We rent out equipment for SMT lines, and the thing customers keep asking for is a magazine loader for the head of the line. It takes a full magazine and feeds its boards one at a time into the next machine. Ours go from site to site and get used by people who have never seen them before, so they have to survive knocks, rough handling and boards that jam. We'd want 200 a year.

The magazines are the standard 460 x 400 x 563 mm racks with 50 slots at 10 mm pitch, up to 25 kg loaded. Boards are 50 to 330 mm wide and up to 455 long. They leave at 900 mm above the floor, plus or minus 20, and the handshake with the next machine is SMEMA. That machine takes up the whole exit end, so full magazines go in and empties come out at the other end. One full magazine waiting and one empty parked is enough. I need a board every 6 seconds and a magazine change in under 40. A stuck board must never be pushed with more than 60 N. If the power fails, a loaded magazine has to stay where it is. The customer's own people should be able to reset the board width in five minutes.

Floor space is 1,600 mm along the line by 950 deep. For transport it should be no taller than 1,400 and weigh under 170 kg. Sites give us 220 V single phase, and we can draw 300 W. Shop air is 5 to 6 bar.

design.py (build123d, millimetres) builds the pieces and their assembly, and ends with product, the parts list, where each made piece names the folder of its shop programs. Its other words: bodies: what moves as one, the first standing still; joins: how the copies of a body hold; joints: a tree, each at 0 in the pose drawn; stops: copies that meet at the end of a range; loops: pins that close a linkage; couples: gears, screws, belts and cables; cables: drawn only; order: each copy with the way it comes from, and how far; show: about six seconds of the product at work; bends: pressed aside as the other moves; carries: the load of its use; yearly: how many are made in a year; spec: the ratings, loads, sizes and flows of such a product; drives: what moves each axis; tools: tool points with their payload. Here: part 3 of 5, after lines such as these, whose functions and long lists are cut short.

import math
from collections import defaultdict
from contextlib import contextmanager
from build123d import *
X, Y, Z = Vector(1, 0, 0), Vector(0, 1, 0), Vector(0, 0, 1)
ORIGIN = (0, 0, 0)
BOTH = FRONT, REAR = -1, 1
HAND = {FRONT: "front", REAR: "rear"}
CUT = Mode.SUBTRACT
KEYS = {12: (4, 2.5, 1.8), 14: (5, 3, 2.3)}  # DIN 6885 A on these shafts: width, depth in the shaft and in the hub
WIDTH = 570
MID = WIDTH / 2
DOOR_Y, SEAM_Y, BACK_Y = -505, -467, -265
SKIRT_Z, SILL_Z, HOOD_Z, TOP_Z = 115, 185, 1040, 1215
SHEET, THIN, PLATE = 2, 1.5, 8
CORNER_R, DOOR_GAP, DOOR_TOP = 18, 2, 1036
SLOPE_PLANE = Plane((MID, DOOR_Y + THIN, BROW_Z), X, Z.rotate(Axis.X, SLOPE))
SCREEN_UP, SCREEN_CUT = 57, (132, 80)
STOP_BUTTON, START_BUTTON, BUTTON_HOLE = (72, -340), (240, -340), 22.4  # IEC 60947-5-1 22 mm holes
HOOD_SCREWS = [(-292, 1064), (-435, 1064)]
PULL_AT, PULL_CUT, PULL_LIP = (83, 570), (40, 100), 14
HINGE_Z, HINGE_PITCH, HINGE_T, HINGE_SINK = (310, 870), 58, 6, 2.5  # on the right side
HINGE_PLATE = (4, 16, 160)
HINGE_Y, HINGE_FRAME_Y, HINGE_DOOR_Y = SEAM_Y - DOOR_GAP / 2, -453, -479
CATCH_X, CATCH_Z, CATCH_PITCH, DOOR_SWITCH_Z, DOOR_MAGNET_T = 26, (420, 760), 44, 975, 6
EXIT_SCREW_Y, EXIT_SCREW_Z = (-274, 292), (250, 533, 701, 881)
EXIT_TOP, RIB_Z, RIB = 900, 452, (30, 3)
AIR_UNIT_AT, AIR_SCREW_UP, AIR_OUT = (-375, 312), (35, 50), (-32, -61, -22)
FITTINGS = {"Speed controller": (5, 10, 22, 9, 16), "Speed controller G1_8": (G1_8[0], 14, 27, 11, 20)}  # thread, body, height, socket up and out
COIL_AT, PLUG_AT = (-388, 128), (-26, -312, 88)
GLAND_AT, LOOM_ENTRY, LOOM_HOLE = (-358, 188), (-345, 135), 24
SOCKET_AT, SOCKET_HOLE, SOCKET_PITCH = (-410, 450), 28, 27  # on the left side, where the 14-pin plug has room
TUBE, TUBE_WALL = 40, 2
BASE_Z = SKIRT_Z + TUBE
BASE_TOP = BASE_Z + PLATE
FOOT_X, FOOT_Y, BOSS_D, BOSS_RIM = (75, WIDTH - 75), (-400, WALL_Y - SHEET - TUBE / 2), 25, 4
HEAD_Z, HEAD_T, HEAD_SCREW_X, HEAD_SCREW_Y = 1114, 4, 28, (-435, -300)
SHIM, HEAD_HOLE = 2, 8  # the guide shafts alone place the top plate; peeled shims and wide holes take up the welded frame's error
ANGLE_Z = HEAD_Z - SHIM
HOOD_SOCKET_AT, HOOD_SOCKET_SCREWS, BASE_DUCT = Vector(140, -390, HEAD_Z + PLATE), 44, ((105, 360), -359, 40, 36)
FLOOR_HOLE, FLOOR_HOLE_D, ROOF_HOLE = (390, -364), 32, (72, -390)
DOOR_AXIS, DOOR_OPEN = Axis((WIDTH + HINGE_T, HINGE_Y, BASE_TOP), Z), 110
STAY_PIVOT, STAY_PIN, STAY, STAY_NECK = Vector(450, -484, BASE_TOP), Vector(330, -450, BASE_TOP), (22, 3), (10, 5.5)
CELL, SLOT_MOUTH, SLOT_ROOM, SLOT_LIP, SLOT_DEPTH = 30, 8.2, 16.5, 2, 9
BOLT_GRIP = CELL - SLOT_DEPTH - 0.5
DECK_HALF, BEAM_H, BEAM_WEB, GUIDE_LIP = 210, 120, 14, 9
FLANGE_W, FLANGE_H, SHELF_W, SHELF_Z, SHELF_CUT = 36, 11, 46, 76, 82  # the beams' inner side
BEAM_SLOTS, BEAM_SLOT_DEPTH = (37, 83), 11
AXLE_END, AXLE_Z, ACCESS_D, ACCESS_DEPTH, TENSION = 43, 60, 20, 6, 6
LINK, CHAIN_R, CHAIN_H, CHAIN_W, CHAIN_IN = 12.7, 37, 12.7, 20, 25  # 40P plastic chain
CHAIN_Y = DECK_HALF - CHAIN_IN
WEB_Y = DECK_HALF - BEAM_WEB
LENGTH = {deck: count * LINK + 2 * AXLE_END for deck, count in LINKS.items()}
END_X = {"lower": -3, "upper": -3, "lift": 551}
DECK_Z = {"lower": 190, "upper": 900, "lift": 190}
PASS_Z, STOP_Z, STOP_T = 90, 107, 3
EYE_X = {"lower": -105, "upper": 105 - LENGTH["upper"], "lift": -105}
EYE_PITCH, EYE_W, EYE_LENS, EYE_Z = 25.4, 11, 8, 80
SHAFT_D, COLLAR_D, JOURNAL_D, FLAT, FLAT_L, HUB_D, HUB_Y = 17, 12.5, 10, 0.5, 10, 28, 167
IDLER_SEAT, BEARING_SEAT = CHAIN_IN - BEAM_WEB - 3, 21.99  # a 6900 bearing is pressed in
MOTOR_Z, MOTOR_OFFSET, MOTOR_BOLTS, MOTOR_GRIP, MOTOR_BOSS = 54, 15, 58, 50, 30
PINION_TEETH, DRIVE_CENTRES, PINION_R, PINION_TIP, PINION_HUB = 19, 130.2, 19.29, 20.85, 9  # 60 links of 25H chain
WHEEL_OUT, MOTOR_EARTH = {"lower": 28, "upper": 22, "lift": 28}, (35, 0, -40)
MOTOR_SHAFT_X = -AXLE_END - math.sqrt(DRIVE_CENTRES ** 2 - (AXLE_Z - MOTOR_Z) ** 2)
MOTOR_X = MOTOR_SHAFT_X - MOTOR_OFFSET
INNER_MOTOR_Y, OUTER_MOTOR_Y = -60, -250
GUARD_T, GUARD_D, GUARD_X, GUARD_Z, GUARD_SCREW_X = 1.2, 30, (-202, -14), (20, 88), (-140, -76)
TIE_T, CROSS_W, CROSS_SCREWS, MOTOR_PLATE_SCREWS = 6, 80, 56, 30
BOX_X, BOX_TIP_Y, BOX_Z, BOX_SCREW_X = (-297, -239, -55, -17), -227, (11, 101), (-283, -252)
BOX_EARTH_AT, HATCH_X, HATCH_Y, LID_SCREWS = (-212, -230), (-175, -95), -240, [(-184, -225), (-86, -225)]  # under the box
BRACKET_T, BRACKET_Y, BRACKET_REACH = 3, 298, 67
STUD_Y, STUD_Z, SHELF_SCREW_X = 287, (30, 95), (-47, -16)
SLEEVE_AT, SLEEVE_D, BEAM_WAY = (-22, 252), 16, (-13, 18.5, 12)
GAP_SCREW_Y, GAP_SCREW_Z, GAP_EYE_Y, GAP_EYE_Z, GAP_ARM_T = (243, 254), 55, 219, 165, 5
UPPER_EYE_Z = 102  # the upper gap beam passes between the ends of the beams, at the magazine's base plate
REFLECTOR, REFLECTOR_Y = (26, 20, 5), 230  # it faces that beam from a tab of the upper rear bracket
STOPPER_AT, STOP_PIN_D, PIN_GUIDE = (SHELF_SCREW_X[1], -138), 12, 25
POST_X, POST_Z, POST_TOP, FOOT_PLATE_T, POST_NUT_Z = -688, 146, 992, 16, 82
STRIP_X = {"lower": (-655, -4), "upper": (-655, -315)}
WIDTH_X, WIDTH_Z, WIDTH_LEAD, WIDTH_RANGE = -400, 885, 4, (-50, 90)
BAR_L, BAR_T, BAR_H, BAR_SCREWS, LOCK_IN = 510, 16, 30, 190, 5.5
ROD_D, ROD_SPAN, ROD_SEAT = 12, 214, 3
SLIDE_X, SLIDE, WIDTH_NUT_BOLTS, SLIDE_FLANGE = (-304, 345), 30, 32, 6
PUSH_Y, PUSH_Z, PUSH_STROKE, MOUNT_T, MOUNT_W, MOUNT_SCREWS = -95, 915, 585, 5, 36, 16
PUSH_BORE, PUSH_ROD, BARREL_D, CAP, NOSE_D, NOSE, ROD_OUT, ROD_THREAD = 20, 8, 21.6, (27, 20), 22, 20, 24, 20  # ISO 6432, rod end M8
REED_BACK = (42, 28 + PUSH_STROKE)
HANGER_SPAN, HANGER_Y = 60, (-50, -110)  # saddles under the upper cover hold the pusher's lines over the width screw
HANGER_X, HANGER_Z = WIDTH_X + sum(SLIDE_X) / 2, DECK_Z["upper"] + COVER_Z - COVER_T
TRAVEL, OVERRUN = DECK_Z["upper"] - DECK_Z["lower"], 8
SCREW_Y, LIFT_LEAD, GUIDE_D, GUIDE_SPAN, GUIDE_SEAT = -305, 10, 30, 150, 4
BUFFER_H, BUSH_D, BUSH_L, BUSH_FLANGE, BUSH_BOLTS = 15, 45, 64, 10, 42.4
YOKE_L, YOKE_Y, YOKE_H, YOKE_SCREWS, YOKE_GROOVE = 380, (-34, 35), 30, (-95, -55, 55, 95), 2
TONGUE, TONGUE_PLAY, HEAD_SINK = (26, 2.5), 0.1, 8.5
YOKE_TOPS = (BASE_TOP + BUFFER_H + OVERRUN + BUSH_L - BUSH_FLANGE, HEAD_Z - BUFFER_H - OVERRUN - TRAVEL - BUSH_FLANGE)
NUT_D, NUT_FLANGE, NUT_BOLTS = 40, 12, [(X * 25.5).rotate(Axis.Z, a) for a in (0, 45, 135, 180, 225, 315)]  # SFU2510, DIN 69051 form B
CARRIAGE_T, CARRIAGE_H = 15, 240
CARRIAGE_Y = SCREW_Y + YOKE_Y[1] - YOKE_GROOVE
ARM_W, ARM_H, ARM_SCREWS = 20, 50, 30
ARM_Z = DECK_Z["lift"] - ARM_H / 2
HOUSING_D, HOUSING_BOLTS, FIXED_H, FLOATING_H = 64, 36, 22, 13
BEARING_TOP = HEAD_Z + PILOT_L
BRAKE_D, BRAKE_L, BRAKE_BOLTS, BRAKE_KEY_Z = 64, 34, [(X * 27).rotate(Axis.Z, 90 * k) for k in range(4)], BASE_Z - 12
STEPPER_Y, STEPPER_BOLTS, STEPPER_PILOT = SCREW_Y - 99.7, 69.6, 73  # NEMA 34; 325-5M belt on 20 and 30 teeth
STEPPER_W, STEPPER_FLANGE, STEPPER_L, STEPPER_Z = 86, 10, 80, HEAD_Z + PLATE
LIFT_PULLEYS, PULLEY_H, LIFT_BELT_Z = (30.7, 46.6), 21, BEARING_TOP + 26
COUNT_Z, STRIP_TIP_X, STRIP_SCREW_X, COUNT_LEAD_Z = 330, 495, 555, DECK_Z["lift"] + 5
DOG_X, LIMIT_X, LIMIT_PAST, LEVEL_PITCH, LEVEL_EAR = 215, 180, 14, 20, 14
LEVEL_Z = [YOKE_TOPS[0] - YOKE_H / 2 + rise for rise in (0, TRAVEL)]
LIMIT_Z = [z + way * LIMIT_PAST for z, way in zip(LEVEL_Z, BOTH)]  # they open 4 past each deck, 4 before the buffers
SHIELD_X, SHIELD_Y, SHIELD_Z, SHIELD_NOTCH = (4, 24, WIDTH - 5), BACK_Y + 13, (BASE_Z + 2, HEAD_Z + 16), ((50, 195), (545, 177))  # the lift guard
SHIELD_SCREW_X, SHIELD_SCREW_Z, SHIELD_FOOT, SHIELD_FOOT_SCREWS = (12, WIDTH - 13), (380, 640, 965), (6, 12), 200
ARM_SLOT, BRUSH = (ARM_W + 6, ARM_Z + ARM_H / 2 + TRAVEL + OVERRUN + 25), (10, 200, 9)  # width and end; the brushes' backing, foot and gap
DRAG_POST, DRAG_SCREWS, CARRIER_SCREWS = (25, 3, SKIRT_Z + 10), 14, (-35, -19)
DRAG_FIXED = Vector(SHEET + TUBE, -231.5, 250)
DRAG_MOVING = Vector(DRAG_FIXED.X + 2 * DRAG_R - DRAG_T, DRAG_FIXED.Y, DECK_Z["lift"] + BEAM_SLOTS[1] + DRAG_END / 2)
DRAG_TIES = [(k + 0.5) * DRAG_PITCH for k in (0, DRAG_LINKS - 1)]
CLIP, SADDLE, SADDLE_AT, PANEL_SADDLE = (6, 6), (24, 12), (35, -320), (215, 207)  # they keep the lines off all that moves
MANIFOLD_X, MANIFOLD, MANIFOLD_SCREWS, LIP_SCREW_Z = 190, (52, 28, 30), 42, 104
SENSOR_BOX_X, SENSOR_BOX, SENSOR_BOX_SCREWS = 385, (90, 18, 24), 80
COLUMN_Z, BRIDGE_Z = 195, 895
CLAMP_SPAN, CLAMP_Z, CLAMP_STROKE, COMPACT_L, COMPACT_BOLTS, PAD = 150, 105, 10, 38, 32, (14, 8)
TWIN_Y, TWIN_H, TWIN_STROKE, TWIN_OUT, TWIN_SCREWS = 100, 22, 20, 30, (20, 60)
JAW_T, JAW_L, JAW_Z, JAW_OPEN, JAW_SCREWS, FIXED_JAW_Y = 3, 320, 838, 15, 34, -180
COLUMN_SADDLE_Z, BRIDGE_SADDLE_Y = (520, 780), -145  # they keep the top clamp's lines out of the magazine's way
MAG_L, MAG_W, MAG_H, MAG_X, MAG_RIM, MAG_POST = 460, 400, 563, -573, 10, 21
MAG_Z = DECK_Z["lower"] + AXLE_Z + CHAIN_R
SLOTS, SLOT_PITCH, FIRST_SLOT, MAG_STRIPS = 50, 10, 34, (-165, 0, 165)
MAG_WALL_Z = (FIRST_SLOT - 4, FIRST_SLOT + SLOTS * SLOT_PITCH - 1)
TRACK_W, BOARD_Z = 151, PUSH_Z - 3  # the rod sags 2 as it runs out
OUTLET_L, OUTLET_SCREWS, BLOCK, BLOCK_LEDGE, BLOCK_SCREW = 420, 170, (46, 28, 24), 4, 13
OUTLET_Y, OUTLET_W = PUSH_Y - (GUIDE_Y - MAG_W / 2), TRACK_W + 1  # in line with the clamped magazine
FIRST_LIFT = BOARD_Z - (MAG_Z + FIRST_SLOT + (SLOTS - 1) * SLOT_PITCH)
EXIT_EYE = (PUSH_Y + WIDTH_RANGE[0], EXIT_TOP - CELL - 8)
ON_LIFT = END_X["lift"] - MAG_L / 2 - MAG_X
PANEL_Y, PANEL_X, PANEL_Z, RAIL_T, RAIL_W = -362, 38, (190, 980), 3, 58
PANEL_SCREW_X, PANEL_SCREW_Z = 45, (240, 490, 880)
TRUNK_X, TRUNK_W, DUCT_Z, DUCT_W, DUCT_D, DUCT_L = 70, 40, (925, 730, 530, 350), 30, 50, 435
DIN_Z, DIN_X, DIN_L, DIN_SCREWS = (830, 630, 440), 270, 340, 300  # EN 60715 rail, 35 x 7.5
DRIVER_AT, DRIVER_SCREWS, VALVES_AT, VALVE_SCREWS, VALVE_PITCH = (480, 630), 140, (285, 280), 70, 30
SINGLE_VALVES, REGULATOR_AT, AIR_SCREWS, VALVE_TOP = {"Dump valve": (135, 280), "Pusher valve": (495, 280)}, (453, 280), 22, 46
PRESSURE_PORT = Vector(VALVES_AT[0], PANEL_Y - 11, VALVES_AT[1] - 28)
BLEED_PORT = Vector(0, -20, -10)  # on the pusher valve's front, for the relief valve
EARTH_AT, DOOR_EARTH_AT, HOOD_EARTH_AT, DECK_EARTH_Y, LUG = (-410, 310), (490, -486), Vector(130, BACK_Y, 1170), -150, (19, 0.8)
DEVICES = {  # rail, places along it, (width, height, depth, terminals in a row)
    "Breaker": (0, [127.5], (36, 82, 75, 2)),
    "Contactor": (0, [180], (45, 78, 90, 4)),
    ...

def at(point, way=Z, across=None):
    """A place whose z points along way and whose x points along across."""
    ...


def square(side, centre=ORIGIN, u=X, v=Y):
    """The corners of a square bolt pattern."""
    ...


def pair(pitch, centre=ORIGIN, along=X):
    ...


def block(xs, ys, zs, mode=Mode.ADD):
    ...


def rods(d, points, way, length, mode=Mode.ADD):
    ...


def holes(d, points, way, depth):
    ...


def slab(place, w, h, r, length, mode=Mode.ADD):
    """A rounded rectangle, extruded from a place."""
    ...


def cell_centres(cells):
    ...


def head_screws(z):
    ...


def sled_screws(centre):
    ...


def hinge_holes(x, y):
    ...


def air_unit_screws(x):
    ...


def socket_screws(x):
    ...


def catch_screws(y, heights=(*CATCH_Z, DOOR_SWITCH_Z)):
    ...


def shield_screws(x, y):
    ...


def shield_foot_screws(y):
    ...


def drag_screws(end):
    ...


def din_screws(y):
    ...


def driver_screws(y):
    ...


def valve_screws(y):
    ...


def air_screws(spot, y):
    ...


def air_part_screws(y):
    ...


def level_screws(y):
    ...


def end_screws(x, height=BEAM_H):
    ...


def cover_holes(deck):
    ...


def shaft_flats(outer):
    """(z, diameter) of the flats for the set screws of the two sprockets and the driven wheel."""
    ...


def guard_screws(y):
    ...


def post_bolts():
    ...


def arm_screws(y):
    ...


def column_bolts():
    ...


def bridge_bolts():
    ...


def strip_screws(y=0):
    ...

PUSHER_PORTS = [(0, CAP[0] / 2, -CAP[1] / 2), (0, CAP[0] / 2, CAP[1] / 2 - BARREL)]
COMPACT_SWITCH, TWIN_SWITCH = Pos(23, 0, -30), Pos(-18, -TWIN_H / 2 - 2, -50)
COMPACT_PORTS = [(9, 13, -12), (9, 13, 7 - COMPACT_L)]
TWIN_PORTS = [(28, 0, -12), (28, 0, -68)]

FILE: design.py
def make_magazine_wall():
    """The slots' floors are y = 0, and their ribs stand toward +y."""
    low, high = MAG_WALL_Z
    levels = [FIRST_SLOT + k * SLOT_PITCH for k in range(SLOTS)]
    with BuildPart() as p:
        with BuildSketch(Plane.YZ):
            with Locations((-1.5, (low + high) / 2)):
                Rectangle(10, high - low)
            with Locations(*[(2, z + 2.5) for z in levels]):
                Rectangle(4, 5, mode=CUT)
            with Locations(*[(-6.5, z + 2.5) for z in levels]):
                RegularPolygon(3.5, 4, mode=CUT)
        extrude(amount=MAG_L / 2 - 2, both=True)
        for x in (-110, -70, 70, 110):
            block((x - 1.5, x + 1.5), (-8, -6.5), MAG_WALL_Z)
    return p.part


def make_magazine_wall_frame():
    """Three strips with their tabs, two cross bars, and the shoes that slide on the plates."""
    low, high = MAG_WALL_Z
    with BuildPart() as p:
        for x in MAG_STRIPS:
            block((x - 21, x + 21), (-10, -6.5), MAG_WALL_Z)
            block((x - 16, x + 16), (-14, -6.5), (MAG_RIM - 1 if x == 0 else 1, low))
            block((x - 16, x + 16), (-14, -6.5), (high, MAG_H - MAG_RIM))
            with Locations(*[(x - 27, -7.5, low + 70 + 90 * k) for k in range(5)]):
                Box(14, 2, 40)
        for z in (low, high - 32):
            block((-188, 188), (-12, -10), (z, z + 32))
            for lip in (z, z + 30):
                block((-188, 188), (-16, -12), (lip, lip + 2))
            rods(7, [c for x in MAG_STRIPS for c in pair(20, (x, -12, z + 16))], -Y, 2.5)
            holes(3.5, [c for x in MAG_STRIPS[::2] for c in pair(14, (x, -12, z + 16), Z)], Y, 1.5)
    return p.part


def make_magazine_rack():
    with BuildPart() as p:
        block((-5, 5), (-170, 170), (0, 8))
    return p.part


def make_magazine_lock():
    with BuildPart() as p:
        slab(at(ORIGIN), 16, 22, 3, 12)
    return p.part


# ---------------------------------------------------------------- where each copy goes, in the order of assembly

# Set screws, and all threads on parts that move, go in with thread locker.
PLACES, BODIES, JOINS, JOINTS, LOOPS, COUPLES, DRIVES = defaultdict(list), defaultdict(list, frame=[]), [], [], [], [], []
BENCHES, CARRIERS = [[]], ["frame"]


def new_copy(name, place, body=None):
    PLACES[name].append(place)
    copy = f"{name}-{len(PLACES[name])}"
    BODIES[body or CARRIERS[-1]].append(copy)
    return copy


def step(names, way, travel):
    """way is a direction, a list of moves from the place outward, or the word for how a band is laid in place."""
    if isinstance(way, Vector):
        BENCHES[-1].append({"put": names, "from": list(way), "travel": travel})
    else:
        BENCHES[-1].append({"put": names, **({"in_place": way} if isinstance(way, str) else {"path": [list(move) for move in way]})})
    return names


def put(name, places, way, travel=60, body=None):
    """One copy, or several that go in the same way."""
    if isinstance(places, Location):
        return step([new_copy(name, places, body)], way, travel)[0]
    return step([new_copy(name, place, body) for place in places], way, travel)


def unit(way, travel, *parts):
    """The parts of one bought unit: (name, place) or (name, place, body)."""
    return step([new_copy(*part) for part in parts], way, travel)


def fasten(name, points, way, *onward):
    """Screws or nuts that bear at these points and come from that way, or round a corner by the onward moves."""
    travel = int(name.rpartition("x")[2]) + 4 if "screw" in name else 20
    return put(name, [at(p, way) for p in points], [way * travel, *onward] if onward else way, travel)


def join(how, first, *others):
    JOINS.extend([other, first, how] for other in others)


@contextmanager
def group(name, way, travel, body=None):
    BENCHES.append([])
    CARRIERS.append(body or CARRIERS[-1])
    yield
    CARRIERS.pop()
    steps = BENCHES.pop()
    BENCHES[-1].append({"group": name, "steps": steps})
    step(["@" + name], way, travel)


def joint(name, kind, on, point, axis, **more):
    JOINTS.append({"name": name, "type": kind, "on": on, "moves": name, "at": list(point), "axis": list(axis), **more})


def bearing(kind, place, way, inner_body=None, outer_body=None):
    return unit(way, 30, (f"Inner ring {kind}", place, inner_body), (f"Outer ring {kind}", place, outer_body))


def fittings(place, ports, out, toward, name="Speed controller"):
    """Speed controllers in a cylinder's ports; gives the mouths of their tube sockets."""
    spots, (up, reach) = [(place * Pos(port)).position for port in ports], FITTINGS[name][3:]
    put(name, [at(spot, out, toward) for spot in spots], out, 8)
    return [spot + out * up + toward * reach for spot in spots]


def air_drive(name, by, bore, count=1, speed=100, bar=(5, 6)):
    """Rated and peak force at these two pressures."""
    rated, peak = (round(count * math.pi * bore ** 2 / 4 * p / 10) for p in bar)
    DRIVES.append({"joint": name, "by": by, "rated": rated, "peak": peak, "speed": speed})


def clinch(sheet, d, points, way):
    """Self-clinching nuts, pressed in from that way before the sheet is welded or painted."""
    join("press", sheet, *put(f"Clinch nut M{d}", [at(p, way) for p in points], way, 60))


def fit_stud(sheet, back, way):
    join("press", sheet, put("Earth stud", at(back, way), -way, 20))


def fit_lugs(face, way, *tails):
    """On an earth stud: a toothed washer, a lug toward each of tails, and a nut; gives the lugs' mouths."""
    put("Lock washer", at(face, way), way, 20)
    top, mouths = Vector(face) + way * 0.7, []
    for tail in tails:
        put("Earth lug", at(top, way, tail), way, 20)
        mouths.append(top + way * 2.2 + tail * LUG[0])
        top += way * LUG[1]
    fasten("Nut M6", [top], way)
    return mouths


def fit_hinge_plates(sheet, face_x, y):
    join("weld", sheet, *put("Hinge plate", [Pos(face_x - HINGE_PLATE[0] / 2, y, z) for z in HINGE_Z], -X))


def fit_key(d, centre, body):
    put(f"Key {KEYS[d][0]}", at(Vector(centre) + X * (KEYS[d][1] - d / 2), -X, Z), -X, 10, body)


def stick(name, base, places, way):
    join("glue", base, *put(name, places, way, 20))


def foot(x, y, *nuts):
    with group(f"foot {len(PLACES['Foot pad']) + 1}", -Z, 60):
        unit(Z, 50, ("Foot pad", Pos(x, y)), ("Foot stud", Pos(x, y)))
        for name, z in nuts:
            put(name, Pos(x, y, z), Z, 90)


PORTS = {}


def build_side(hand, x, out):
    side, inside, rail_y = put(f"{hand} side", Pos(x, 0), Z), x - out.X * SHEET, PANEL_Y + SHEET + RAIL_T / 2
    if hand == "Left":
        clinch(side, 4, air_unit_screws(inside), X)
        clinch(side, 3, catch_screws(SEAM_Y + SHEET), Y)
        clinch(side, 3, socket_screws(inside), X)
        clinch(side, 4, shield_screws(SHIELD_SCREW_X[0], BACK_Y - SHEET), -Y)
    else:
        clinch(side, 4, [(inside, EXIT_SCREW_Y[0], z) for z in EXIT_SCREW_Z], -X)
        clinch(side, 4, strip_screws(BACK_Y - SHEET), -Y)
        join("press", side, *put("Guard standoff", [at(c, Y) for c in shield_screws(SHIELD_SCREW_X[1], BACK_Y - SHEET)[::2]], -Y, 20))
        fit_stud(side, (x, *EARTH_AT), -X)
        fit_hinge_plates(side, inside, HINGE_FRAME_Y)
    with group(f"{hand.lower()} head angle", -out, 60):
        angle = put(f"{hand} head angle", Pos(inside, 0, ANGLE_Z), Z)
        clinch(angle, 6, [(x - out.X * HEAD_SCREW_X, y, ANGLE_Z - HEAD_T) for y in HEAD_SCREW_Y], -Z)
        clinch(angle, 5, [(inside - out.X * HEAD_T, y, z) for y, z in HOOD_SCREWS], -out)
    with group(f"{hand.lower()} panel rail", -out, 60):
        rail = put("Panel rail", at((x, rail_y, 0), Z, -out), Z)
        clinch(rail, 5, [(x - out.X * PANEL_SCREW_X, rail_y + RAIL_T / 2, z) for z in PANEL_SCREW_Z], Y)
    join("weld", side, angle, rail)
    return side

def build_frame():
    rail_z, sides = SKIRT_Z + TUBE / 2, []
    rails = put("Base side rail", [Pos(x, 0, rail_z) for x in (SHEET + TUBE / 2, WIDTH - SHEET - TUBE / 2)], Z)
    for y in FOOT_Y:
        cross = put("Base cross rail", Pos(MID, y, rail_z), Z)
        join("weld", cross, *rails, *put("Foot boss", [Pos(x, y, SKIRT_Z) for x in FOOT_X], -Z))
    plate = put("Base plate", Pos(MID, SCREW_Y, BASE_TOP), Z)
    # The plate comes fully machined. Clamped flat, with seats and threads plugged, it takes MIG stitches of 2 x 20, left and right in turn:
    # three on each end and four along the cross rail's front face. It stays flat within 0.1
    join("weld", plate, *rails, "Base cross rail-1")
    join("weld", put("Guard foot", Pos(0, SHIELD_Y), -Z), *rails)
    join("weld", put("Chain post", Pos(DRAG_FIXED.X, DRAG_FIXED.Y - DRAG_POST[0] / 2), X), rails[0])
    # a jig that stands in the guide shafts' seats holds each side by its head angle's nuts while it is welded to the rail
    for hand, x, out, rail in (("Left", 0, -X, rails[0]), ("Right", WIDTH, X, rails[1])):
        with group(f"{hand.lower()} side", out, 80):
            sides.append(build_side(hand, x, out))
        join("weld", sides[-1], rail)
    with group("rear wall", Y, 60):
        wall = put("Rear wall", Location(), Z)
        clinch(wall, 4, [(WIDTH - SHEET, EXIT_SCREW_Y[1], z) for z in EXIT_SCREW_Z], -X)
    join("weld", wall, *sides, *rails, "Base cross rail-2")
    PORTS["frame earth"] = fit_lugs((WIDTH - SHEET, *EARTH_AT), -X, Z, -Y)
    join("press", sides[0], put("Entry grommet", at((0, *LOOM_ENTRY), -X), -X, 15))
    join("press", rails[0], put("Rail grommet", at((SHEET + TUBE, *LOOM_ENTRY), X), X, 15))
    join("press", plate, put("Grommet 32", Pos(*FLOOR_HOLE, BASE_TOP), Z, 15))
    stick("Base duct", plate, [Pos(0, 0, BASE_Z)], -Z)
    stick("Cable saddle", plate, [Pos(*SADDLE_AT, BASE_TOP)], [Z * 20, X * 60, -Y * 200])
    stick("Cable clip", rails[0], [Pos(SHIELD_SCREW_X[0], y, BASE_Z) for y in (-150, 0, 150)], Z)
    for x in FOOT_X:
        for y in FOOT_Y:
            foot(x, y, ("Nut M16", SKIRT_Z - BOSS_RIM - 14.8))


def on_screw(z, x=0):
    return Vector(MID + x, SCREW_Y, z)


def build_column():
    """The carriage on its screw and shafts."""
    put("Carriage plate", Pos(MID, CARRIAGE_Y), Z)
    put("Carriage arm", [Pos(c) for c in pair(2 * GUIDE_SPAN, (MID, 0, ARM_Z))], Y)
    fasten("Cap screw M8x25", [c + X * MID for c in arm_screws(CARRIAGE_Y + HEAD_SINK)], -Y)
    for top in YOKE_TOPS:
        put("Yoke", at(on_screw(top)), -Y)
        fasten("Cap screw M8x20", [(MID + x, CARRIAGE_Y + CARRIAGE_T - HEAD_SINK, top - YOKE_H / 2) for x in YOKE_SCREWS], Y)
        put("Lift bushing", [at(c) for c in pair(2 * GUIDE_SPAN, on_screw(top))], Z)
        fasten("Cap screw M6x16", [c for s in BOTH for c in square(BUSH_BOLTS, on_screw(top + BUSH_FLANGE - 6.1, s * GUIDE_SPAN))], Z)
    # two screw heads trip the level and limit switches; the shims under them are peeled for a gap of 1
    dogs = [Vector(x, SCREW_Y + YOKE_Y[0], LEVEL_Z[0]) for x in (DOG_X, LIMIT_X)]
    fasten("Head shim", dogs, -Y)
    fasten("Cap screw M8x20", [c - Y * SHIM for c in dogs], -Y)
    fork = Vector(MID + YOKE_L / 2, CARRIAGE_Y + CARRIAGE_T / 2, COUNT_Z)
    put("Slot counter", at(fork, X, Z), X)
    fasten("Cap screw M3x10", pair(LEVEL_PITCH, fork + X * 4, Z), X)
    PORTS["slot counter"] = fork + X * 11 - Y * 7
    screw, ball_nut = unit(-Z, 1050, ("Lift screw", at(on_screw(0)), "lift screw"), ("Lift nut", at(on_screw(YOKE_TOPS[0] - YOKE_H))))
    fasten("Cap screw M6x25", [c + on_screw(YOKE_TOPS[0] - YOKE_H - NUT_FLANGE) for c in NUT_BOLTS], -Z)
    inner, _ = unit(-Z, 50, ("Inner ring 6202", at(on_screw(BASE_TOP + 1)), "lift screw"), ("Outer ring 6202", at(on_screw(BASE_TOP + 1)), "frame"))
    join("press", screw, inner)  # the outer ring floats in its housing
    fit_key(12, on_screw(BRAKE_KEY_Z), "lift screw")
    with group("fixed bearing", Z, 80, "frame"):
        put("Fixed housing", at(on_screw(HEAD_Z)), Z)
        for z in (BEARING_TOP - 22, BEARING_TOP - 11):  # the nut clamps their inner rings, the top plate their outer rings
            bearing("7202", at(on_screw(z)), Z, "lift screw")
    put("Bearing nut", at(on_screw(BEARING_TOP)), Z, body="lift screw")
    shafts = put("Guide shaft", [at(c) for c in pair(2 * GUIDE_SPAN, on_screw((BASE_TOP + HEAD_Z) / 2))], Z, 260, "frame")
    for z, way in ((BASE_TOP, -Z), (HEAD_Z - BUFFER_H, Z)):
        for shaft, buffer in zip(shafts, put("Buffer", [at(c) for c in pair(2 * GUIDE_SPAN, on_screw(z))], way, 30, "frame")):
            join("press", shaft, buffer)
    return screw, ball_nut


def fit_lift_pulley(name, y, bore):
    centre, body = Vector(MID, y, LIFT_BELT_Z), name.lower()
    fit_key(bore, centre, body)
    wheel = put(f"{name} pulley", Pos(centre), Z, body=body)
    put("Set screw M5x6", at(centre + X * (bore / 2 - FLAT + 6), X), X, 25, body)
    joint(body, "hinge", "frame", (MID, y, HEAD_Z), Z)
    return wheel


def fit_lift_guard():
    outside = SHIELD_Y + THIN
    with group("lift guard", Z, 1050):
        guard = put("Lift guard", Location(), Z)
        for centre in pair(2 * GUIDE_SPAN, (MID, outside, BRUSH[1])):
            stick("Slot brush", guard, [at(centre - X * (ARM_SLOT[0] / 2)), at(centre + Vector(ARM_SLOT[0] / 2, 1), Z, -X)], Y)
        stick("Cable clip", guard, [at((SHIELD_SCREW_X[0], BACK_Y + THIN, z), Y) for z in (300, 520, 740, 900)], Y)
    fasten("Button screw M4x6", shield_screws(SHIELD_SCREW_X[0], BACK_Y + THIN), Y)
    fasten("Button screw M4x8", shield_screws(SHIELD_SCREW_X[1], outside)[::2] + shield_foot_screws(outside), Y)


def build_lift():
    roof, face = HEAD_Z + PLATE, Vector(MID, STEPPER_Y, STEPPER_Z)
    put("Counting strip", Pos(0, BACK_Y), Y)
    fasten("Button screw M4x6", strip_screws(BACK_Y + THIN), Y)
    put("Floating housing", at(on_screw(BASE_TOP), -Z), Z)
    fasten("Button screw M6x20", square(HOUSING_BOLTS, on_screw(BASE_TOP + FLOATING_H)), Z)
    with group("lift column", Z, 1000, "lift"):
        screw, ball_nut = build_column()
    fasten("Cap screw M10x25", pair(2 * GUIDE_SPAN, on_screw(BASE_Z)), -Z)
    unit(-Z, 40, ("Lift brake", at(on_screw(BASE_Z))), ("Brake rotor", at(on_screw(BASE_Z)), "lift screw"))
    fasten("Cap screw M4x40", [c + on_screw(BASE_Z - BRAKE_L) for c in BRAKE_BOLTS], -Z)
    put("Head shim", [Pos(c) for c in head_screws(ANGLE_Z)], Z, 20)
    join("press", put("Top plate", at(on_screw(HEAD_Z)), Z), put("Grommet 24", Pos(*ROOF_HOLE, roof), Z, 15))
    fasten("Cap screw M10x25", pair(2 * GUIDE_SPAN, on_screw(roof)), Z)
    fasten("Cap screw M6x20", square(HOUSING_BOLTS, on_screw(roof)), Z)
    fasten("Washer M6", head_screws(roof), Z)
    fasten("Cap screw M6x20", head_screws(roof + 1.6), Z)
    with group("lift motor", Z, 100):
        motor = unit(Z, 60, ("Lift motor", Pos(face)), ("Lift motor shaft", Pos(face), "lift motor"))
        put("Motor slide", Pos(face), Z)
        fasten("Cap screw M6x16", square(STEPPER_BOLTS, face - Z * STEPPER_FLANGE), -Z)
        wheels = [fit_lift_pulley("Lift motor", STEPPER_Y, 14)]
    wheels.append(fit_lift_pulley("Lift screw", SCREW_Y, 12))
    # with the slide pushed in, the belt has 16 of slack: it is hooked behind the small pulley's flange and slips down over the plain large one
    loop = put("Lift belt", at((MID, STEPPER_Y, LIFT_BELT_Z), Z, Y), "wound")
    fasten("Washer M6", sled_screws(face + Z * TIE_T), Z)
    fasten("Cap screw M6x16", sled_screws(face + Z * (TIE_T + 1.6)), Z)
    fit_lift_guard()
    fit_drag_end(DRAG_FIXED, -X)
    put("Drag chain", at(DRAG_FIXED, Z, -X), -X, 30)
    fasten("Button screw M4x6", [DRAG_FIXED + Vector(-2, 0, up) for up in DRAG_TIES], -X)
    joint("lift", "slide", "frame", on_screw(YOKE_TOPS[0]), Z, range=[-OVERRUN, TRAVEL + OVERRUN], after={"magazine": ON_LIFT})
    COUPLES.append({"follows": "lift screw", "drive": "lift", "ratio": -360 / LIFT_LEAD, "between": [screw, ball_nut], "unit": True})
    COUPLES.append({"follows": "lift motor", "drive": "lift screw", "between": wheels, "belt": loop})
    gain = 1.5 * 0.9 * 2 * math.pi / (LIFT_LEAD / 1000)  # the motor gives 1.5 N m at 900 rpm and 4.5 at rest
    DRIVES.append({"joint": "lift", "by": motor, "rated": round(1.5 * gain), "peak": round(4.5 * gain), "speed": 100, "brake": True})


def on_deck(deck, x, y, z):
    return Vector(END_X[deck] + x, y, DECK_Z[deck] + z)


def fit_beam(deck, side, nuts):
    """A beam with its drive bearing, its idler, and slot nuts at (x, slot)."""
    hand, out, carrier = HAND[side], Y * side, CARRIERS[-1]
    idler_x, body = AXLE_END - LENGTH[deck], f"{deck} {hand} idler"
    rail = put(f"{deck.title()} {hand} beam", at(on_deck(deck, 0, side * DECK_HALF, 0)), Z)
    stick(f"{deck.title()} wear strip", rail, [at(on_deck(deck, 0, side * CHAIN_Y, AXLE_Z + CHAIN_R - CHAIN_H))], Z)
    if side == FRONT:
        PORTS[f"{deck} sensor"] = fit_sensor(on_deck(deck, EYE_X[deck], SHELF_W - DECK_HALF, EYE_Z), Y, Z, "Cap screw M3x16")
    if (deck, side) == ("upper", FRONT):
        join("press", rail, put("Grommet 12", at(on_deck(deck, BEAM_WAY[0], -DECK_HALF, BEAM_WAY[1]), out), out, 20))
    for x in sorted({x for x, _ in nuts}, key=lambda x: abs(x - STRIP_X["lower"][0])):
        way = -X if x < STRIP_X["lower"][0] else X
        put("Slot nut M6", [at((x, side * DECK_HALF, DECK_Z[deck] + z), out) for u, z in nuts if u == x], way, 560)
    journal, outer = bearing("6900", at(on_deck(deck, -AXLE_END, side * WEB_Y, AXLE_Z), out), -out, f"{deck} conveyor")
    join("press", rail, outer)
    root = on_deck(deck, idler_x, side * WEB_Y, AXLE_Z)
    with group(body, -out, 40):
        wheel, _ = unit(Z, 40, ("Idler sprocket", at(root - out * (IDLER_SEAT + 3), -out), body), ("Idler ring", at(root - out * IDLER_SEAT, -out)))
        put("Idler stud", at(root, -out), -out)
        put("Idler spacer", at(root, -out), out)
    fasten("Cap screw M6x20", [root + out * (BEAM_WEB - ACCESS_DEPTH)], out)
    joint(body, "hinge", carrier, root - out * (IDLER_SEAT + 3), Y)
    return journal, wheel


def fit_pinion(centre, bore, way, travel, body, flat=Z):
    wheel = put(f"Pinion {bore}", at(centre, Y, flat), way, travel, body)
    put("Set screw M5x6", at(centre + flat * (bore / 2 - FLAT + 6), flat), flat, 60, body)
    return wheel


def fit_gearmotor(deck, face_y, way, flat=Z):
    face, body = on_deck(deck, MOTOR_X, face_y, MOTOR_Z), f"{deck} gearmotor"
    output, earth = face + X * MOTOR_OFFSET, (at(face, way) * Pos(MOTOR_EARTH)).position
    motor = unit(-way, 45, ("Gearmotor", at(face, way)), ("Gearmotor shaft", at(output, way, flat), body))
    fasten("Cap screw M5x60", square(MOTOR_BOLTS, face - way * MOTOR_GRIP, v=Z), -way)
    put("Lock washer M4", at(earth, X), X, 20)
    put("Earth lug M4", at(earth + X * 0.5, X, -Z), X, 20)
    fasten("Button screw M4x6", [earth + X * (0.5 + LUG[1])], X)
    joint(body, "hinge", CARRIERS[-1], output, Y)
    DRIVES.append({"joint": f"{deck} conveyor", "by": motor, "rated": 4.1, "peak": 5, "speed": 150})
    PORTS[body], PORTS[body, "earth"] = (at(face, way) * Pos(-38, -18, -58)).position, earth + X * 2.7 - Z * LUG[0]
    return fit_pinion(output + way * WHEEL_OUT[deck], JOURNAL_D, way, 20, body, flat)


def build_conveyor(deck, nuts):
    outer, body, carrier = deck == "upper", f"{deck} conveyor", CARRIERS[-1]
    axle, floor = on_deck(deck, -AXLE_END, 0, AXLE_Z), FLANGE_H + TIE_T
    wheel_y, rim = shaft_flats(outer)[2][0], on_deck(deck, 0, INNER_MOTOR_Y - PLATE, 0)
    ends = [fit_beam(deck, FRONT, nuts[FRONT])]
    with group(f"{deck} drive shaft", Y, 60, body):
        shaft = put("Upper drive shaft" if outer else "Drive shaft", at(axle, Y, Z), Z)
        if not outer:
            driven = fit_pinion(axle + Y * wheel_y, SHAFT_D, -Y, 140, body)
            with group(f"{deck} chain guard", -Y, 150, carrier):
                join("press", put("Chain guard", at(rim), Z), *put("Standoff", [at(rim + c, Y) for c in guard_screws(-GUARD_D)], -Y, 35))
        sprockets = [put("Drive sprocket", at(axle + Y * (s * CHAIN_Y), Y * -s, Z), Y * s, 80) for s in BOTH]
        put("Set screw M5x6", [at(c) for c in pair(2 * HUB_Y, axle + Z * (SHAFT_D / 2 - FLAT + 6), Y)], Z, 12)
    with group(f"{deck} rear beam", Y, 60):
        ends.append(fit_beam(deck, REAR, nuts[REAR]))
    join("press", shaft, *(journal for journal, _ in ends))
    joint(body, "hinge", carrier, axle, Y)
    if not outer:
        with group(f"{deck} cross plate", X, 260):
            fit_stud(put("Cross plate", at(on_deck(deck, MOTOR_X, 0, FLANGE_H)), Z), on_deck(deck, MOTOR_X, DECK_EARTH_Y, FLANGE_H), Z)
        fasten("Cap screw M5x16", [c for s in BOTH for c in pair(CROSS_SCREWS, on_deck(deck, MOTOR_X, s * CHAIN_Y, 0))], -Z)
        PORTS[f"{deck} earth"] = fit_lugs(on_deck(deck, MOTOR_X, DECK_EARTH_Y, floor), Z, X if deck == "lower" else -X, Y)
    for kind, way in {"lower": [("Entry", -X)], "upper": [("Stop", -X)], "lift": [("Lift", -X), ("Stop", X)]}[deck]:
        x, t = -LENGTH[deck] * (way.X < 0), STOP_T if kind == "Stop" else SHEET
        put(f"{kind} end plate", at(on_deck(deck, x, 0, 0), Z, way), way)
        fasten("Button screw M4x10", [on_deck(deck, *c) + way * t for c in end_screws(x, PASS_Z if kind == "Lift" else BEAM_H)], way)
    if outer:
        driven = fit_pinion(axle + Y * wheel_y, JOURNAL_D, -Y, 30, body)
        with group("drive box", -Y, 60):
            box, stud = put("Drive box", at(on_deck(deck, 0, 0, 0)), Z), on_deck(deck, *BOX_EARTH_AT, BOX_Z[0])
            clinch(box, 4, [on_deck(deck, *c, BOX_Z[0] + SHEET) for c in LID_SCREWS], Z)
            fit_stud(box, stud + Z * SHEET, -Z)
            PORTS["upper earth"] = fit_lugs(stud, -Z, (X - Y).normalized(), -Y)
            driver = fit_gearmotor(deck, OUTER_MOTOR_Y, Y, Z.rotate(Axis.Y, 150))  # the set screw faces the hatch
            fasten("Nyloc nut M5", square(MOTOR_BOLTS, on_deck(deck, MOTOR_X, OUTER_MOTOR_Y + SHEET, MOTOR_Z), v=Z), Y)
        fasten("Cap screw M6x10", [on_deck(deck, x, -DECK_HALF - SHEET, z) for x in BOX_SCREW_X for z in BEAM_SLOTS], -Y)
    else:
        with group(f"{deck} gearmotor", [Y * 30, -X * 45, Z * 120], None):
            put("Motor plate", at(rim + Y * PLATE), Z)
            driver = fit_gearmotor(deck, INNER_MOTOR_Y, -Y)
        fasten("Cap screw M5x16", pair(MOTOR_PLATE_SCREWS, on_deck(deck, MOTOR_X, INNER_MOTOR_Y - PLATE / 2, FLANGE_H)), -Z)
    band_y = wheel_y + PINION_HUB
    start = on_deck(deck, MOTOR_SHAFT_X, band_y, MOTOR_Z)
    # its connecting link closes it, through the box's hatch or while the guard is slid back
    loop = put("Roller chain", at(start, Y, axle + Y * band_y - start), "threaded")
    if outer:
        put("Drive box lid", at(on_deck(deck, 0, 0, BOX_Z[0])), -Z)
        fasten("Button screw M4x6", [on_deck(deck, *c, BOX_Z[0] - SHEET) for c in LID_SCREWS], -Z)
    else:
        fasten("Cap screw M4x16", [rim + c for c in guard_screws(PLATE)], Y)
    COUPLES.append({"follows": f"{deck} gearmotor", "drive": body, "between": [driver, driven], "belt": loop})
    for side, hand, sprocket, (_, idler) in zip(BOTH, ("front", "rear"), sprockets, ends):
        loop = put(f"{deck.title()} chain", at(axle + Y * (side * CHAIN_Y)), "threaded")
        COUPLES.append({"follows": f"{deck} {hand} idler", "drive": body, "between": [idler, sprocket], "belt": loop})
    if deck == "lower":
        head = on_deck(deck, *STOPPER_AT, floor + COMPACT_L)
        with group("stopper", X, 70):
            put("Stopper tie", at(on_deck(deck, STOPPER_AT[0], 0, FLANGE_H)), Z)
            by, PORTS["stopper"] = fit_compact(at(head, Z, Y), "Stop pin", "stopper", -X, (-Y - Z).normalized())
            put("Pin guide", at(head, Z, Y), Z)
            fasten("Cap screw M4x70", pair(COMPACT_BOLTS, head + Z * PIN_GUIDE, Y), Z)
        joint("stopper", "slide", carrier, head, Z, range=[0, CLAMP_STROKE])
        air_drive("stopper", by, 20)
    put(f"{deck.title()} cover", at(on_deck(deck, 0, 0, 0)), Z)
    fasten("Cover screw M4x10", [on_deck(deck, *c) for c in cover_holes(deck)], Z)


def fit_sensor(seat, out, looks, screw, turned_over=False):
    """Gives the point where its lead comes out."""
    top = Vector(seat) + out * EYE_W
    put("Photo sensor", at(top, -out, out.cross(looks)) if turned_over else at(seat, out, looks.cross(out)), out, 20)
    fasten(screw, pair(EYE_PITCH, top, looks.cross(out)), out)
    return top - out * (EYE_W / 2) - looks * 16


def fit_compact(place, tool, body, out, toward):
    way, switch = Plane(place).z_dir, place * COMPACT_SWITCH
    by = unit(way, 50, ("Compact cylinder", place), ("Compact rod", place, body), ("Compact switch", switch))[:2]
    put(tool, place, way, 12, body)
    PORTS[body, "switch"] = switch.position
    return by, fittings(place, COMPACT_PORTS, out, toward)


def build_platform():
    column_nuts = [(MID + s * CELL, z) for s in BOTH for z in BEAM_SLOTS]
    carrier_nuts = [(DRAG_MOVING.X + x, BEAM_SLOTS[1]) for x in CARRIER_SCREWS]
    with group("platform", Z, 1000, "lift"):
        build_conveyor("lift", {FRONT: column_nuts + carrier_nuts, REAR: column_nuts})
        put("Chain carrier", Pos(DRAG_MOVING.X, -DECK_HALF, DRAG_MOVING.Z), -Y)
        fasten("Cap screw M6x10", [(x, -DECK_HALF - BRACKET_T, DECK_Z["lift"] + z) for x, z in carrier_nuts], -Y)
        fit_drag_end(DRAG_MOVING, X)
        for name, x, depth, pitch, screw in (("Air manifold", MANIFOLD_X, MANIFOLD[1], MANIFOLD_SCREWS, "Cap screw M4x35"),
                                             ("Sensor box", SENSOR_BOX_X, SENSOR_BOX[1], SENSOR_BOX_SCREWS, "Cap screw M4x25")):
            PORTS[name] = at((x, -DECK_HALF, DECK_Z["lift"] + LIP_SCREW_Z), Z, -X)
            put(name, PORTS[name], -Y)
            fasten(screw, pair(pitch, PORTS[name].position - Y * depth), -Y)
        for name, face in zip(("left clamp", "right clamp"), pair(2 * CLAMP_SPAN, (MID, DECK_HALF, DECK_Z["lift"] + CLAMP_Z))):
            with group(name, Y, 30):
                by, PORTS[name] = fit_compact(at(face, -Y), "Clamp pad", name, Z, X if face.X < MID else -X)
            fasten("Cap screw M4x45", pair(COMPACT_BOLTS, face + Y * COMPACT_L), Y)
            joint(name, "slide", "lift", face, -Y, range=[0, CLAMP_STROKE])
            air_drive(name, by, 20)
        for side in BOTH:
            put("Clamp column", at((MID, side * (DECK_HALF + CELL / 2), COLUMN_Z), Z, X * -side), Y * side)
            fasten("Cap screw M6x30", [(MID + x, side * (DECK_HALF + BOLT_GRIP), COLUMN_Z + z) for x, z in column_bolts()], Y * side)
        with group("clamp bridge", Z, 100):
            put("Clamp bridge", at((MID, -DECK_HALF - CELL, BRIDGE_Z + CELL / 2), Y), Z)
            jaw_bolts, twin_bolts = pair(2 * CELL, (MID, FIXED_JAW_Y, BRIDGE_Z)), [Vector(MID, TWIN_Y - back, BRIDGE_Z) for back in TWIN_SCREWS]
            put("Slot nut M6", [at(c, -Z, Y) for c in jaw_bolts], -Y, 80)
            for c in twin_bolts:
                put("Slot nut M6", at(c, -Z, Y), -Y, 350)
            put("Fixed jaw", Pos(MID, 0, BRIDGE_Z), -Z)
            fasten("Cap screw M6x10", [c - Z * JAW_T for c in jaw_bolts], -Z)
            twin = at((MID, TWIN_Y, BRIDGE_Z - TWIN_H / 2), Y, -X)
            with group("top clamp", -Z, 40):
                by = unit(Z, 40, ("Twin cylinder", twin), ("Twin rods", twin, "top clamp"), ("Twin switch", twin * TWIN_SWITCH))[:2]
                PORTS["top clamp", "switch"] = (twin * TWIN_SWITCH).position
                put("Moving jaw", Pos(MID, 0, BRIDGE_Z), Y, body="top clamp")
                put("Button screw M4x10", [at(c, Y) for c in pair(JAW_SCREWS, twin.position + Y * (TWIN_OUT + JAW_T))], Y, 14, "top clamp")
                PORTS["top clamp"] = fittings(twin, TWIN_PORTS, -X, (-Y).rotate(Axis.X, 30))
            fasten("Cap screw M6x30", [c - Z * TWIN_H for c in twin_bolts], -Z)
        fasten("Cap screw M6x35", [(MID + x, y - DECK_HALF - CELL, BRIDGE_Z + BOLT_GRIP) for x, y in bridge_bolts()], Z)
        for out in (-X, X):
            x = MID + out.X * 1.5 * CELL
            stick("Cable saddle", "Clamp column-1", [at((x, -DECK_HALF - CELL / 2, z), out) for z in COLUMN_SADDLE_Z], out)
            stick("Cable saddle", "Clamp bridge-1", [at((x, BRIDGE_SADDLE_Y, BRIDGE_Z + CELL / 2), out, Z)], out)
        joint("top clamp", "slide", "lift", twin.position, -Y, range=[0, TWIN_STROKE])
        air_drive("top clamp", by, math.sqrt(16 ** 2 - 8 ** 2), 2)
    put("Cap screw M6x60", [at(c, -Z) for s in BOTH for c in pair(2 * GUIDE_SPAN, (MID, s * CHAIN_Y, ARM_Z - ARM_H / 2))], -Z, 64, "lift")


def fit_drag_end(end, out):
    put("Drag chain end", at(end, Z, out), out, 20)
    fasten("Button screw M4x6", drag_screws(end + out * 2), out)


def build_pusher():
    def axis(y, x=0):
        return Vector(WIDTH_X + x, y, WIDTH_Z)

    inner, nose = DECK_HALF - BAR_T, Vector(WIDTH_X + SLIDE_X[1], PUSH_Y, PUSH_Z)
    hangers = [at(c, -Z, Y) for c in pair(2 * HANGER_SPAN, (HANGER_X, HANGER_Y[0], HANGER_Z))]
    stick("Cable saddle", "Upper cover-1", [*hangers, at((HANGER_X, HANGER_Y[1], HANGER_Z), -Z)], -Z)
    with group("pusher", -Z, 90):
        with group("pusher slide", Z, 60, "width"):
            put("Pusher slide", at(axis(PUSH_Y)), Z)
            for centre in pair(2 * ROD_SPAN, axis(PUSH_Y + SLIDE / 2)):
                put("Slide bushing", at(centre, Y), Y)
                fasten("Cap screw M4x12", pair(WIDTH_NUT_BOLTS, centre + Y * SLIDE_FLANGE), Y)
            screw, ball_nut = unit(Y, 180, ("Width screw", at(axis(0), Y, Z), "handwheel"), ("Width nut", at(axis(PUSH_Y + SLIDE / 2), Y)))
            fasten("Cap screw M4x16", pair(WIDTH_NUT_BOLTS, axis(PUSH_Y + SLIDE / 2 + 8)), Y)
            barrel = at(nose, X)
            put("Cylinder plate", at(axis(PUSH_Y, SLIDE_X[0] - MOUNT_T)), -X)
            fasten("Cap screw M5x16", pair(MOUNT_SCREWS, axis(PUSH_Y, SLIDE_X[0] - MOUNT_T), Y), -X)
            by = unit(X, 30, ("Pusher cylinder", barrel), ("Pusher rod", barrel, "pusher"),
                      *[("Reed switch", at(nose - X * back, X)) for back in REED_BACK])[:2]
            put("Cylinder plate", at(axis(PUSH_Y, SLIDE_X[1])), X)
            fasten("Cap screw M5x16", pair(MOUNT_SCREWS, axis(PUSH_Y, SLIDE_X[1] + MOUNT_T), Y), X)
            fasten("Nose nut", [nose + X * MOUNT_T], X)
            fasten("Nose nut", [(WIDTH_X + SLIDE_X[0] - MOUNT_T, PUSH_Y, PUSH_Z)], -X)
            put("Pusher tip", at(nose + X * ROD_OUT, X), X, 30, "pusher")
            PORTS["pusher"] = fittings(barrel, PUSHER_PORTS, Z, Y, "Speed controller G1_8")
        put("Width rod", [at(c, Y) for c in pair(2 * ROD_SPAN, axis(0))], Y, 130)
        # each end has a collar on both rods; the two are pushed against the slide and then tightened, so that it stops square
        for side, end in zip(BOTH, WIDTH_RANGE):
            stops = pair(2 * ROD_SPAN, axis(PUSH_Y + end + side * SLIDE / 2 + SLIDE_FLANGE * (side == REAR)))
            put("Stop collar", [at(face, Y * side, -Z) for face in stops], Y * side, 220)
            fasten("Set screw M6x6", [face + Vector(0, 6 * side, -ROD_D / 2 - 6) for face in stops], -Z)
        for side in BOTH:
            with group(f"width bar {(side + 3) // 2}", Y * side, 60):
                bar = put("Width bar", at(axis(side * DECK_HALF), Z, X * -side), Z)
                journal, outer = bearing("688", at(axis(side * inner), Y * side), Y * -side, "handwheel")
                join("press", bar, outer)
                join("press", screw, journal)
            fasten("Cap screw M6x20", pair(2 * ROD_SPAN, axis(side * (DECK_HALF - 6))), Y * side)
        put("Handwheel", at(axis(-DECK_HALF - 2), -Y, Z), -Y, body="handwheel")
        put("Set screw M4x8", at(axis(-DECK_HALF - 10) + Z * (12 - FLAT)), Z, 12, "handwheel")
        lock = put("Lock screw", at(axis(DECK_HALF - LOCK_IN) - Z * 4, -Z), -Z, 20)
    fasten("Cap screw M5x40", [c - Z * (BAR_H / 2) for s in BOTH for c in pair(2 * BAR_SCREWS, axis(s * (DECK_HALF - BAR_T / 2)))], -Z)
    joint("width", "slide", "frame", axis(PUSH_Y), Y, range=list(WIDTH_RANGE))
    joint("handwheel", "hinge", "frame", axis(-inner), -Y, range=[end * 360 / WIDTH_LEAD for end in WIDTH_RANGE], holds_by=[lock, screw])
    joint("pusher", "slide", "width", nose, X, range=[0, PUSH_STROKE], after={"magazine": ON_LIFT, "lift": FIRST_LIFT})
    COUPLES.append({"follows": "width", "drive": "handwheel", "ratio": WIDTH_LEAD / 360, "between": [ball_nut, screw], "unit": True})
    # its own regulator spares a jammed board; the rod buckles at 250 N, five times that force and above the 190 N of the full line
    air_drive("pusher", by, PUSH_BORE, speed=300, bar=(1.3, 1.6))


def build_decks():
    post_nuts = [(POST_X + x, z) for x in cell_centres(2) for z in BEAM_SLOTS]
    box_nuts = [(END_X["upper"] + x, z) for x in BOX_SCREW_X for z in BEAM_SLOTS]
    for deck in ("lower", "upper"):
        for side, hand in HAND.items():
            studs = [Vector(-BRACKET_T, side * STUD_Y, DECK_Z[deck] + z) for z in STUD_Z]
            with group(f"{deck} {hand} bracket", -X, 60):
                shelf = put(f"{deck.title()} {hand} bracket", Pos(0, 0, DECK_Z[deck]), Z)
                join("press", shelf, *put("Stud M6x16", [at(c, X) for c in studs], -X, 20))
                if deck == "lower":
                    put("Gap sensor arm", at((GAP_ARM_T / 2, 0, DECK_Z[deck]), Z, X * side), X)
                    fasten("Button screw M4x8", [(-BRACKET_T, side * y, DECK_Z[deck] + GAP_SCREW_Z) for y in GAP_SCREW_Y], -X)
                    # the rear sensor sits on its arm's deck side, so a magazine breaks the beam before it is over the platform
                    seat = (GAP_ARM_T * (side == FRONT), side * GAP_EYE_Y, DECK_Z[deck] + GAP_EYE_Z)
                    PORTS["gap", side] = fit_sensor(seat, X * -side, Y * -side, "Cap screw M3x16", turned_over=True)
                elif side == FRONT:
                    PORTS["upper gap"] = fit_sensor((0, -GAP_EYE_Y, DECK_Z[deck] + UPPER_EYE_Z), X, Y, "Cap screw M3x14", turned_over=True)
                else:
                    stick("Reflector", shelf, [at((REFLECTOR[1] / 2 - BRACKET_T, REFLECTOR_Y, DECK_Z[deck] + UPPER_EYE_Z), -Y, Z)], -Y)
            fasten("Nut M6", [c + X * (BRACKET_T + SHEET) for c in studs], X, *[-Y * 60, X * 50, -Y * 200] * (side == FRONT))
        with group(f"{deck} deck", -X, 120):
            build_conveyor(deck, {FRONT: post_nuts + box_nuts * (deck == "upper"), REAR: post_nuts})
            if deck == "upper":
                build_pusher()
        for x in SHELF_SCREW_X:
            fasten("Cap screw M6x20" if (deck, x) == ("lower", STOPPER_AT[0]) else "Cap screw M6x12",
                   pair(2 * CHAIN_Y, on_deck(deck, x, 0, -BRACKET_T), Y), -Z, -Z * 60, -X * 900)
    for side in BOTH:
        y = side * (DECK_HALF + CELL / 2)
        with group(f"post {(side + 3) // 2}", Y * side, 60):
            post = put("Post", at((POST_X, y, POST_Z), Z, X * -side), Z)
            join("press", post, put("Post cap", Pos(POST_X, y, POST_TOP), Z, 15))
            put("Foot plate", Pos(POST_X, y, POST_Z), -Z)
            fasten("Cap screw M6x20", pair(CELL, (POST_X, y, POST_Z - FOOT_PLATE_T + 6.5)), -Z)
            # the foot's own nut stands free; a jam nut under the plate locks the height
            foot(POST_X, y, ("Nut M16", POST_NUT_Z), ("Jam nut M16", POST_Z - FOOT_PLATE_T - 8))
        fasten("Cap screw M6x30", [(POST_X + x, side * (DECK_HALF + BOLT_GRIP), POST_Z + z) for x, z in post_bolts()], Y * side)
        for deck, (start, _) in STRIP_X.items():
            strips = put(f"{deck.title()} slot strip", [at((start, side * DECK_HALF, DECK_Z[deck] + z), Y * side) for z in BEAM_SLOTS], Y * side, 15)
            join("snap", f"{deck.title()} {HAND[side]} beam-1", *strips)
    join("press", put("Loom sleeve", Pos(SLEEVE_AT[0], -SLEEVE_AT[1], DECK_Z["lower"] - BRACKET_T), "threaded"), "Lower front bracket-1",
         "Upper front bracket-1")

def build_exit():
    x, z = WIDTH + THIN + CELL / 2, EXIT_TOP - CELL / 2
    edges = [OUTLET_Y + s * OUTLET_W / 2 for s in BOTH]
    with group("exit wall", X, 60):
        wall = put("Exit wall", Pos(WIDTH, 0), Z)
        clinch(wall, 3, pair(EYE_PITCH, (WIDTH + THIN, *EXIT_EYE), Y), X)
        join("weld", wall, put("Exit rib", Pos(WIDTH, 0, RIB_Z), -X))
        with group("outlet", X, 30):
            put("Outlet rail", at((x, -OUTLET_L / 2, z), Y), Z)
            for side, edge in zip(BOTH, edges):
                put("Slot nut M6", [at((WIDTH + THIN, side * OUTLET_SCREWS, z), -X), at((x, edge + side * BLOCK_SCREW, EXIT_TOP), Z, Y)], Y * side,
                    250)
                put("Outlet block", at((x, edge, EXIT_TOP), Z, X * -side), Z)
                fasten("Cap screw M6x25", [(x, edge + side * BLOCK_SCREW, EXIT_TOP + BLOCK[2] - 6.5)], Z)
        fasten("Cap screw M6x10", pair(2 * OUTLET_SCREWS, (WIDTH, 0, z), Y), -X)
        PORTS["exit"] = fit_sensor((WIDTH, *EXIT_EYE), -X, Z, "Button screw M3x16")
        stick("Cable clip", wall, [at((WIDTH, EXIT_EYE[0], z), -X) for z in (220, 380, 560, 740)], -X)
    fasten("Button screw M4x6", [(WIDTH + THIN, y, z) for y in EXIT_SCREW_Y for z in EXIT_SCREW_Z], X)


def build_electrics():
    with group("panel", -Y, 200):
        panel = put("Electrical panel", Pos(0, PANEL_Y), Z)
        back = PANEL_Y + SHEET
        clinch(panel, 4, din_screws(back) + driver_screws(back) + valve_screws(back) + air_part_screws(back), Y)
        clinch(panel, 3, level_screws(PANEL_Y), -Y)
        rails = put("DIN rail", [Pos(DIN_X, PANEL_Y, z) for z in DIN_Z], -Y)
        fasten("Button screw M4x6", din_screws(PANEL_Y - 1), -Y)
        for name, (row, xs, _) in DEVICES.items():
            join("snap", rails[row], *put(name, [Pos(x, PANEL_Y, DIN_Z[row]) for x in xs], -Y, 20))
        put("Stepper driver", Pos(DRIVER_AT[0], PANEL_Y, DRIVER_AT[1]), -Y)
        fasten("Button screw M4x8", driver_screws(PANEL_Y - 3), -Y)
        put("Valve block", Pos(VALVES_AT[0], PANEL_Y, VALVES_AT[1]), -Y)
        fasten("Cap screw M4x25", valve_screws(PANEL_Y - 20), -Y)
        put("Pressure switch", at(PRESSURE_PORT, -Z), -Z, 10)
        for name, (x, z) in SINGLE_VALVES.items():
            put(name, Pos(x, PANEL_Y, z), -Y)
            fasten("Cap screw M4x25", air_screws((x, z), PANEL_Y - 20), -Y)
        put("Relief valve", at(BLEED_PORT + Vector(x, PANEL_Y, z), -Y), -Y, 10)  # on the last of them, the pusher valve
        put("Pusher regulator", Pos(REGULATOR_AT[0], PANEL_Y, REGULATOR_AT[1]), -Y)
        fasten("Button screw M4x6", air_screws(REGULATOR_AT, PANEL_Y - 2), -Y)
        stick("Cable saddle", panel, [at((PANEL_SADDLE[0], PANEL_Y, PANEL_SADDLE[1]), -Y, Z)], -Y)
        join("glue", panel, put("Trunk", Pos(TRUNK_X, PANEL_Y), -Y), *put("Duct", [Pos(0, PANEL_Y, z) for z in DUCT_Z], -Y))
        put("Level sensor", [at((DOG_X, back, z), Y) for z in LEVEL_Z], Y)
        put("Limit switch", [at((LIMIT_X, back, z), Y) for z in LIMIT_Z], Y)
        fasten("Cap screw M3x8", level_screws(back + 4), Y)
    fasten("Cap screw M5x8", [(x, PANEL_Y, z) for x in (PANEL_SCREW_X, WIDTH - PANEL_SCREW_X) for z in PANEL_SCREW_Z], -Y)
    put("Cord gland", at((0, *GLAND_AT), -X), -X, 20)
    fasten("Thin nut M16", [(SHEET, *GLAND_AT)], X, -Y * 60, X * 30, -Y * 150)
    put("Line socket", at((0, *SOCKET_AT), -X), -X, 25)
    fasten("Cap screw M3x8", socket_screws(-3), -X)
    air = Pos(0, *AIR_UNIT_AT)
    unit(-X, 30, ("Air unit", air), ("Air unit ring", air * Pos(-32, 23, 25)), ("Gauge dial", air * at((-76, 23, 0), -X, -Y)),
         *[("Air bowl", air * Pos(-32, 23 * s, -25)) for s in BOTH])
    fasten("Button screw M4x6", air_unit_screws(-2), -X)
    plug = at(PLUG_AT, Y, -X)
    unit(-X, 30, ("Mains plug", plug, "plug"), *[("Plug pin", plug * Pos(x, y), "plug") for x, y in ((-10, -8), (10, -8), (0, 10))])
    PORTS["plug"] = (plug * Pos(0, 42, 11)).position
    joint("plug", "hinge", "frame", PORTS["plug"], Z, slack=True)  # it hangs free on its cord
    unit(Z, 30, ("Hood socket", Pos(HOOD_SOCKET_AT)), ("Hood plug", Pos(HOOD_SOCKET_AT)))
    fasten("Button screw M4x10", pair(HOOD_SOCKET_SCREWS, HOOD_SOCKET_AT + Z * 3, Y), Z)
    with group("hood", Z, 150):
        top = put("Hood top", Location(), Z)
        fit_stud(top, HOOD_EARTH_AT, -Y)
        join("weld", put("Hood skirt", Location(), -Z, 200), top)
        PORTS["hood earth"] = fit_lugs(HOOD_EARTH_AT - Y * THIN, -Y, -X)
        screen = SLOPE_PLANE.location * Pos(0, SCREEN_UP)
        join("snap", top, unit(SLOPE_PLANE.z_dir, 40, ("Touchscreen", screen), ("Screen glass", screen))[0])
        for spot, body, cap in ((STOP_BUTTON, "Stop button", "Mushroom"), (START_BUTTON, "Start button", "Start cap")):
            unit(Z, 50, (body, Pos(*spot, TOP_Z)), (cap, Pos(*spot, TOP_Z)))
            put("Button nut", at((*spot, TOP_Z - THIN), -Z), -Z, 50)
    for x, way in ((0, -X), (WIDTH, X)):
        fasten("Cap screw M5x10", [(x, y, z) for y, z in HOOD_SCREWS], way)


def build_door():
    catch = put("Magnet catch", [at((CATCH_X, SEAM_Y, z), -Y) for z in CATCH_Z], -Y)[0]
    put("Door switch", at((CATCH_X, SEAM_Y, DOOR_SWITCH_Z), -Y), -Y)
    fasten("Cap screw M3x8", catch_screws(SEAM_Y - 4), -Y)
    seat, pins, along = WIDTH + HINGE_T - HINGE_SINK, {"door": STAY_PIVOT, "frame": STAY_PIN}, (STAY_PIN - STAY_PIVOT).normalized()
    with group("door", -Y, 80, "door"):
        door = put("Door", Location(), Z)
        ribs = put("Door rib", [Pos(0, 0, z) for z in (SKIRT_Z, DOOR_TOP - THIN)], Y)
        with group("stay rib", Y, 60):
            rib = put("Stay rib", Pos(0, 0, BASE_TOP - SHEET), Z)
            fit_stud(rib, (*DOOR_EARTH_AT, BASE_TOP - SHEET), Z)
        join("weld", door, *ribs, rib)
        fit_hinge_plates(door, WIDTH - THIN, HINGE_DOOR_Y)
        PORTS["door earth"] = fit_lugs((*DOOR_EARTH_AT, BASE_TOP), Z, X)
        join("snap", door, put("Door pull", at((PULL_AT[0], DOOR_Y, PULL_AT[1]), -Y), -Y, 25))
        stick("Door magnet", door, [at((CATCH_X, DOOR_Y + THIN, DOOR_SWITCH_Z), Y)], Y)
        for z in HINGE_Z:
            pin = Pos(WIDTH + HINGE_T, HINGE_Y, z)
            unit(X, 20, ("Frame leaf", pin, "frame"), ("Door leaf", pin))
        fasten("Button screw M4x10", hinge_holes(seat, HINGE_DOOR_Y), X)
        for body, centre in pins.items():
            put("Washer M10", at(centre), Y, 80, body)
        put("Door stay", at(STAY_PIVOT + Z * 2, Z, along), Y, 80, "stay")
        for body, centre in pins.items():
            put("Stay bush", at(centre), [Z * 10, Y * 200], body=body)
        fasten("Cap screw M6x10", [STAY_PIVOT - Z * SHEET], -Z, -Z * 60)
    fasten("Button screw M4x10", hinge_holes(seat, HINGE_FRAME_Y), X)
    fasten("Cap screw M6x16", [STAY_PIN - Z * PLATE], -Z, -Z * 40, -Y * 120)
    joint("door", "hinge", "frame", (WIDTH + HINGE_T, HINGE_Y, HINGE_Z[0]), Z, range=[0, DOOR_OPEN], holds_by=[catch, door])
    joint("stay", "hinge", "door", STAY_PIVOT + Z * 3.5, Z)
    LOOPS.append({"between": ["stay", "frame"], "type": "slot", "at": list(STAY_PIN + Z * 3.5), "axis": list(Z), "along": list(along)})


def load_magazine():
    rack = Pos(MAG_X, 0, MAG_Z)
    walls = [at((0, PUSH_Y + s * TRACK_W / 2, 0), Z, X * -s) for s in BOTH]
    parts = [*[("Magazine plate", Pos(0, 0, z)) for z in (0, MAG_H - MAG_RIM)],
             *[("Magazine post", Pos(a * (MAG_L - MAG_POST - 3) / 2, b * (MAG_W - MAG_POST - 3) / 2, MAG_RIM)) for a in BOTH for b in BOTH],
             *[(name, wall) for wall in walls for name in ("Magazine wall", "Magazine wall frame")],
             *[("Magazine rack", Pos(s * 187, 0, z)) for s in BOTH for z in (1, MAG_H - MAG_RIM - 8)],
             *[("Magazine lock", walls[1] * Pos(s * 190, -2, z)) for s in BOTH for z in (9, MAG_H - MAG_RIM - 20)]]
    unit(-X, 520, *[(name, rack * place, "magazine") for name, place in parts])
    # the magazine only stands on whichever chains are under it, and they carry it by friction
    joint("magazine", "slide", "lift", (MAG_X, 0, MAG_Z), X, range=[0, ON_LIFT], lifts_off=True, comes_out=True, holds_by="load")
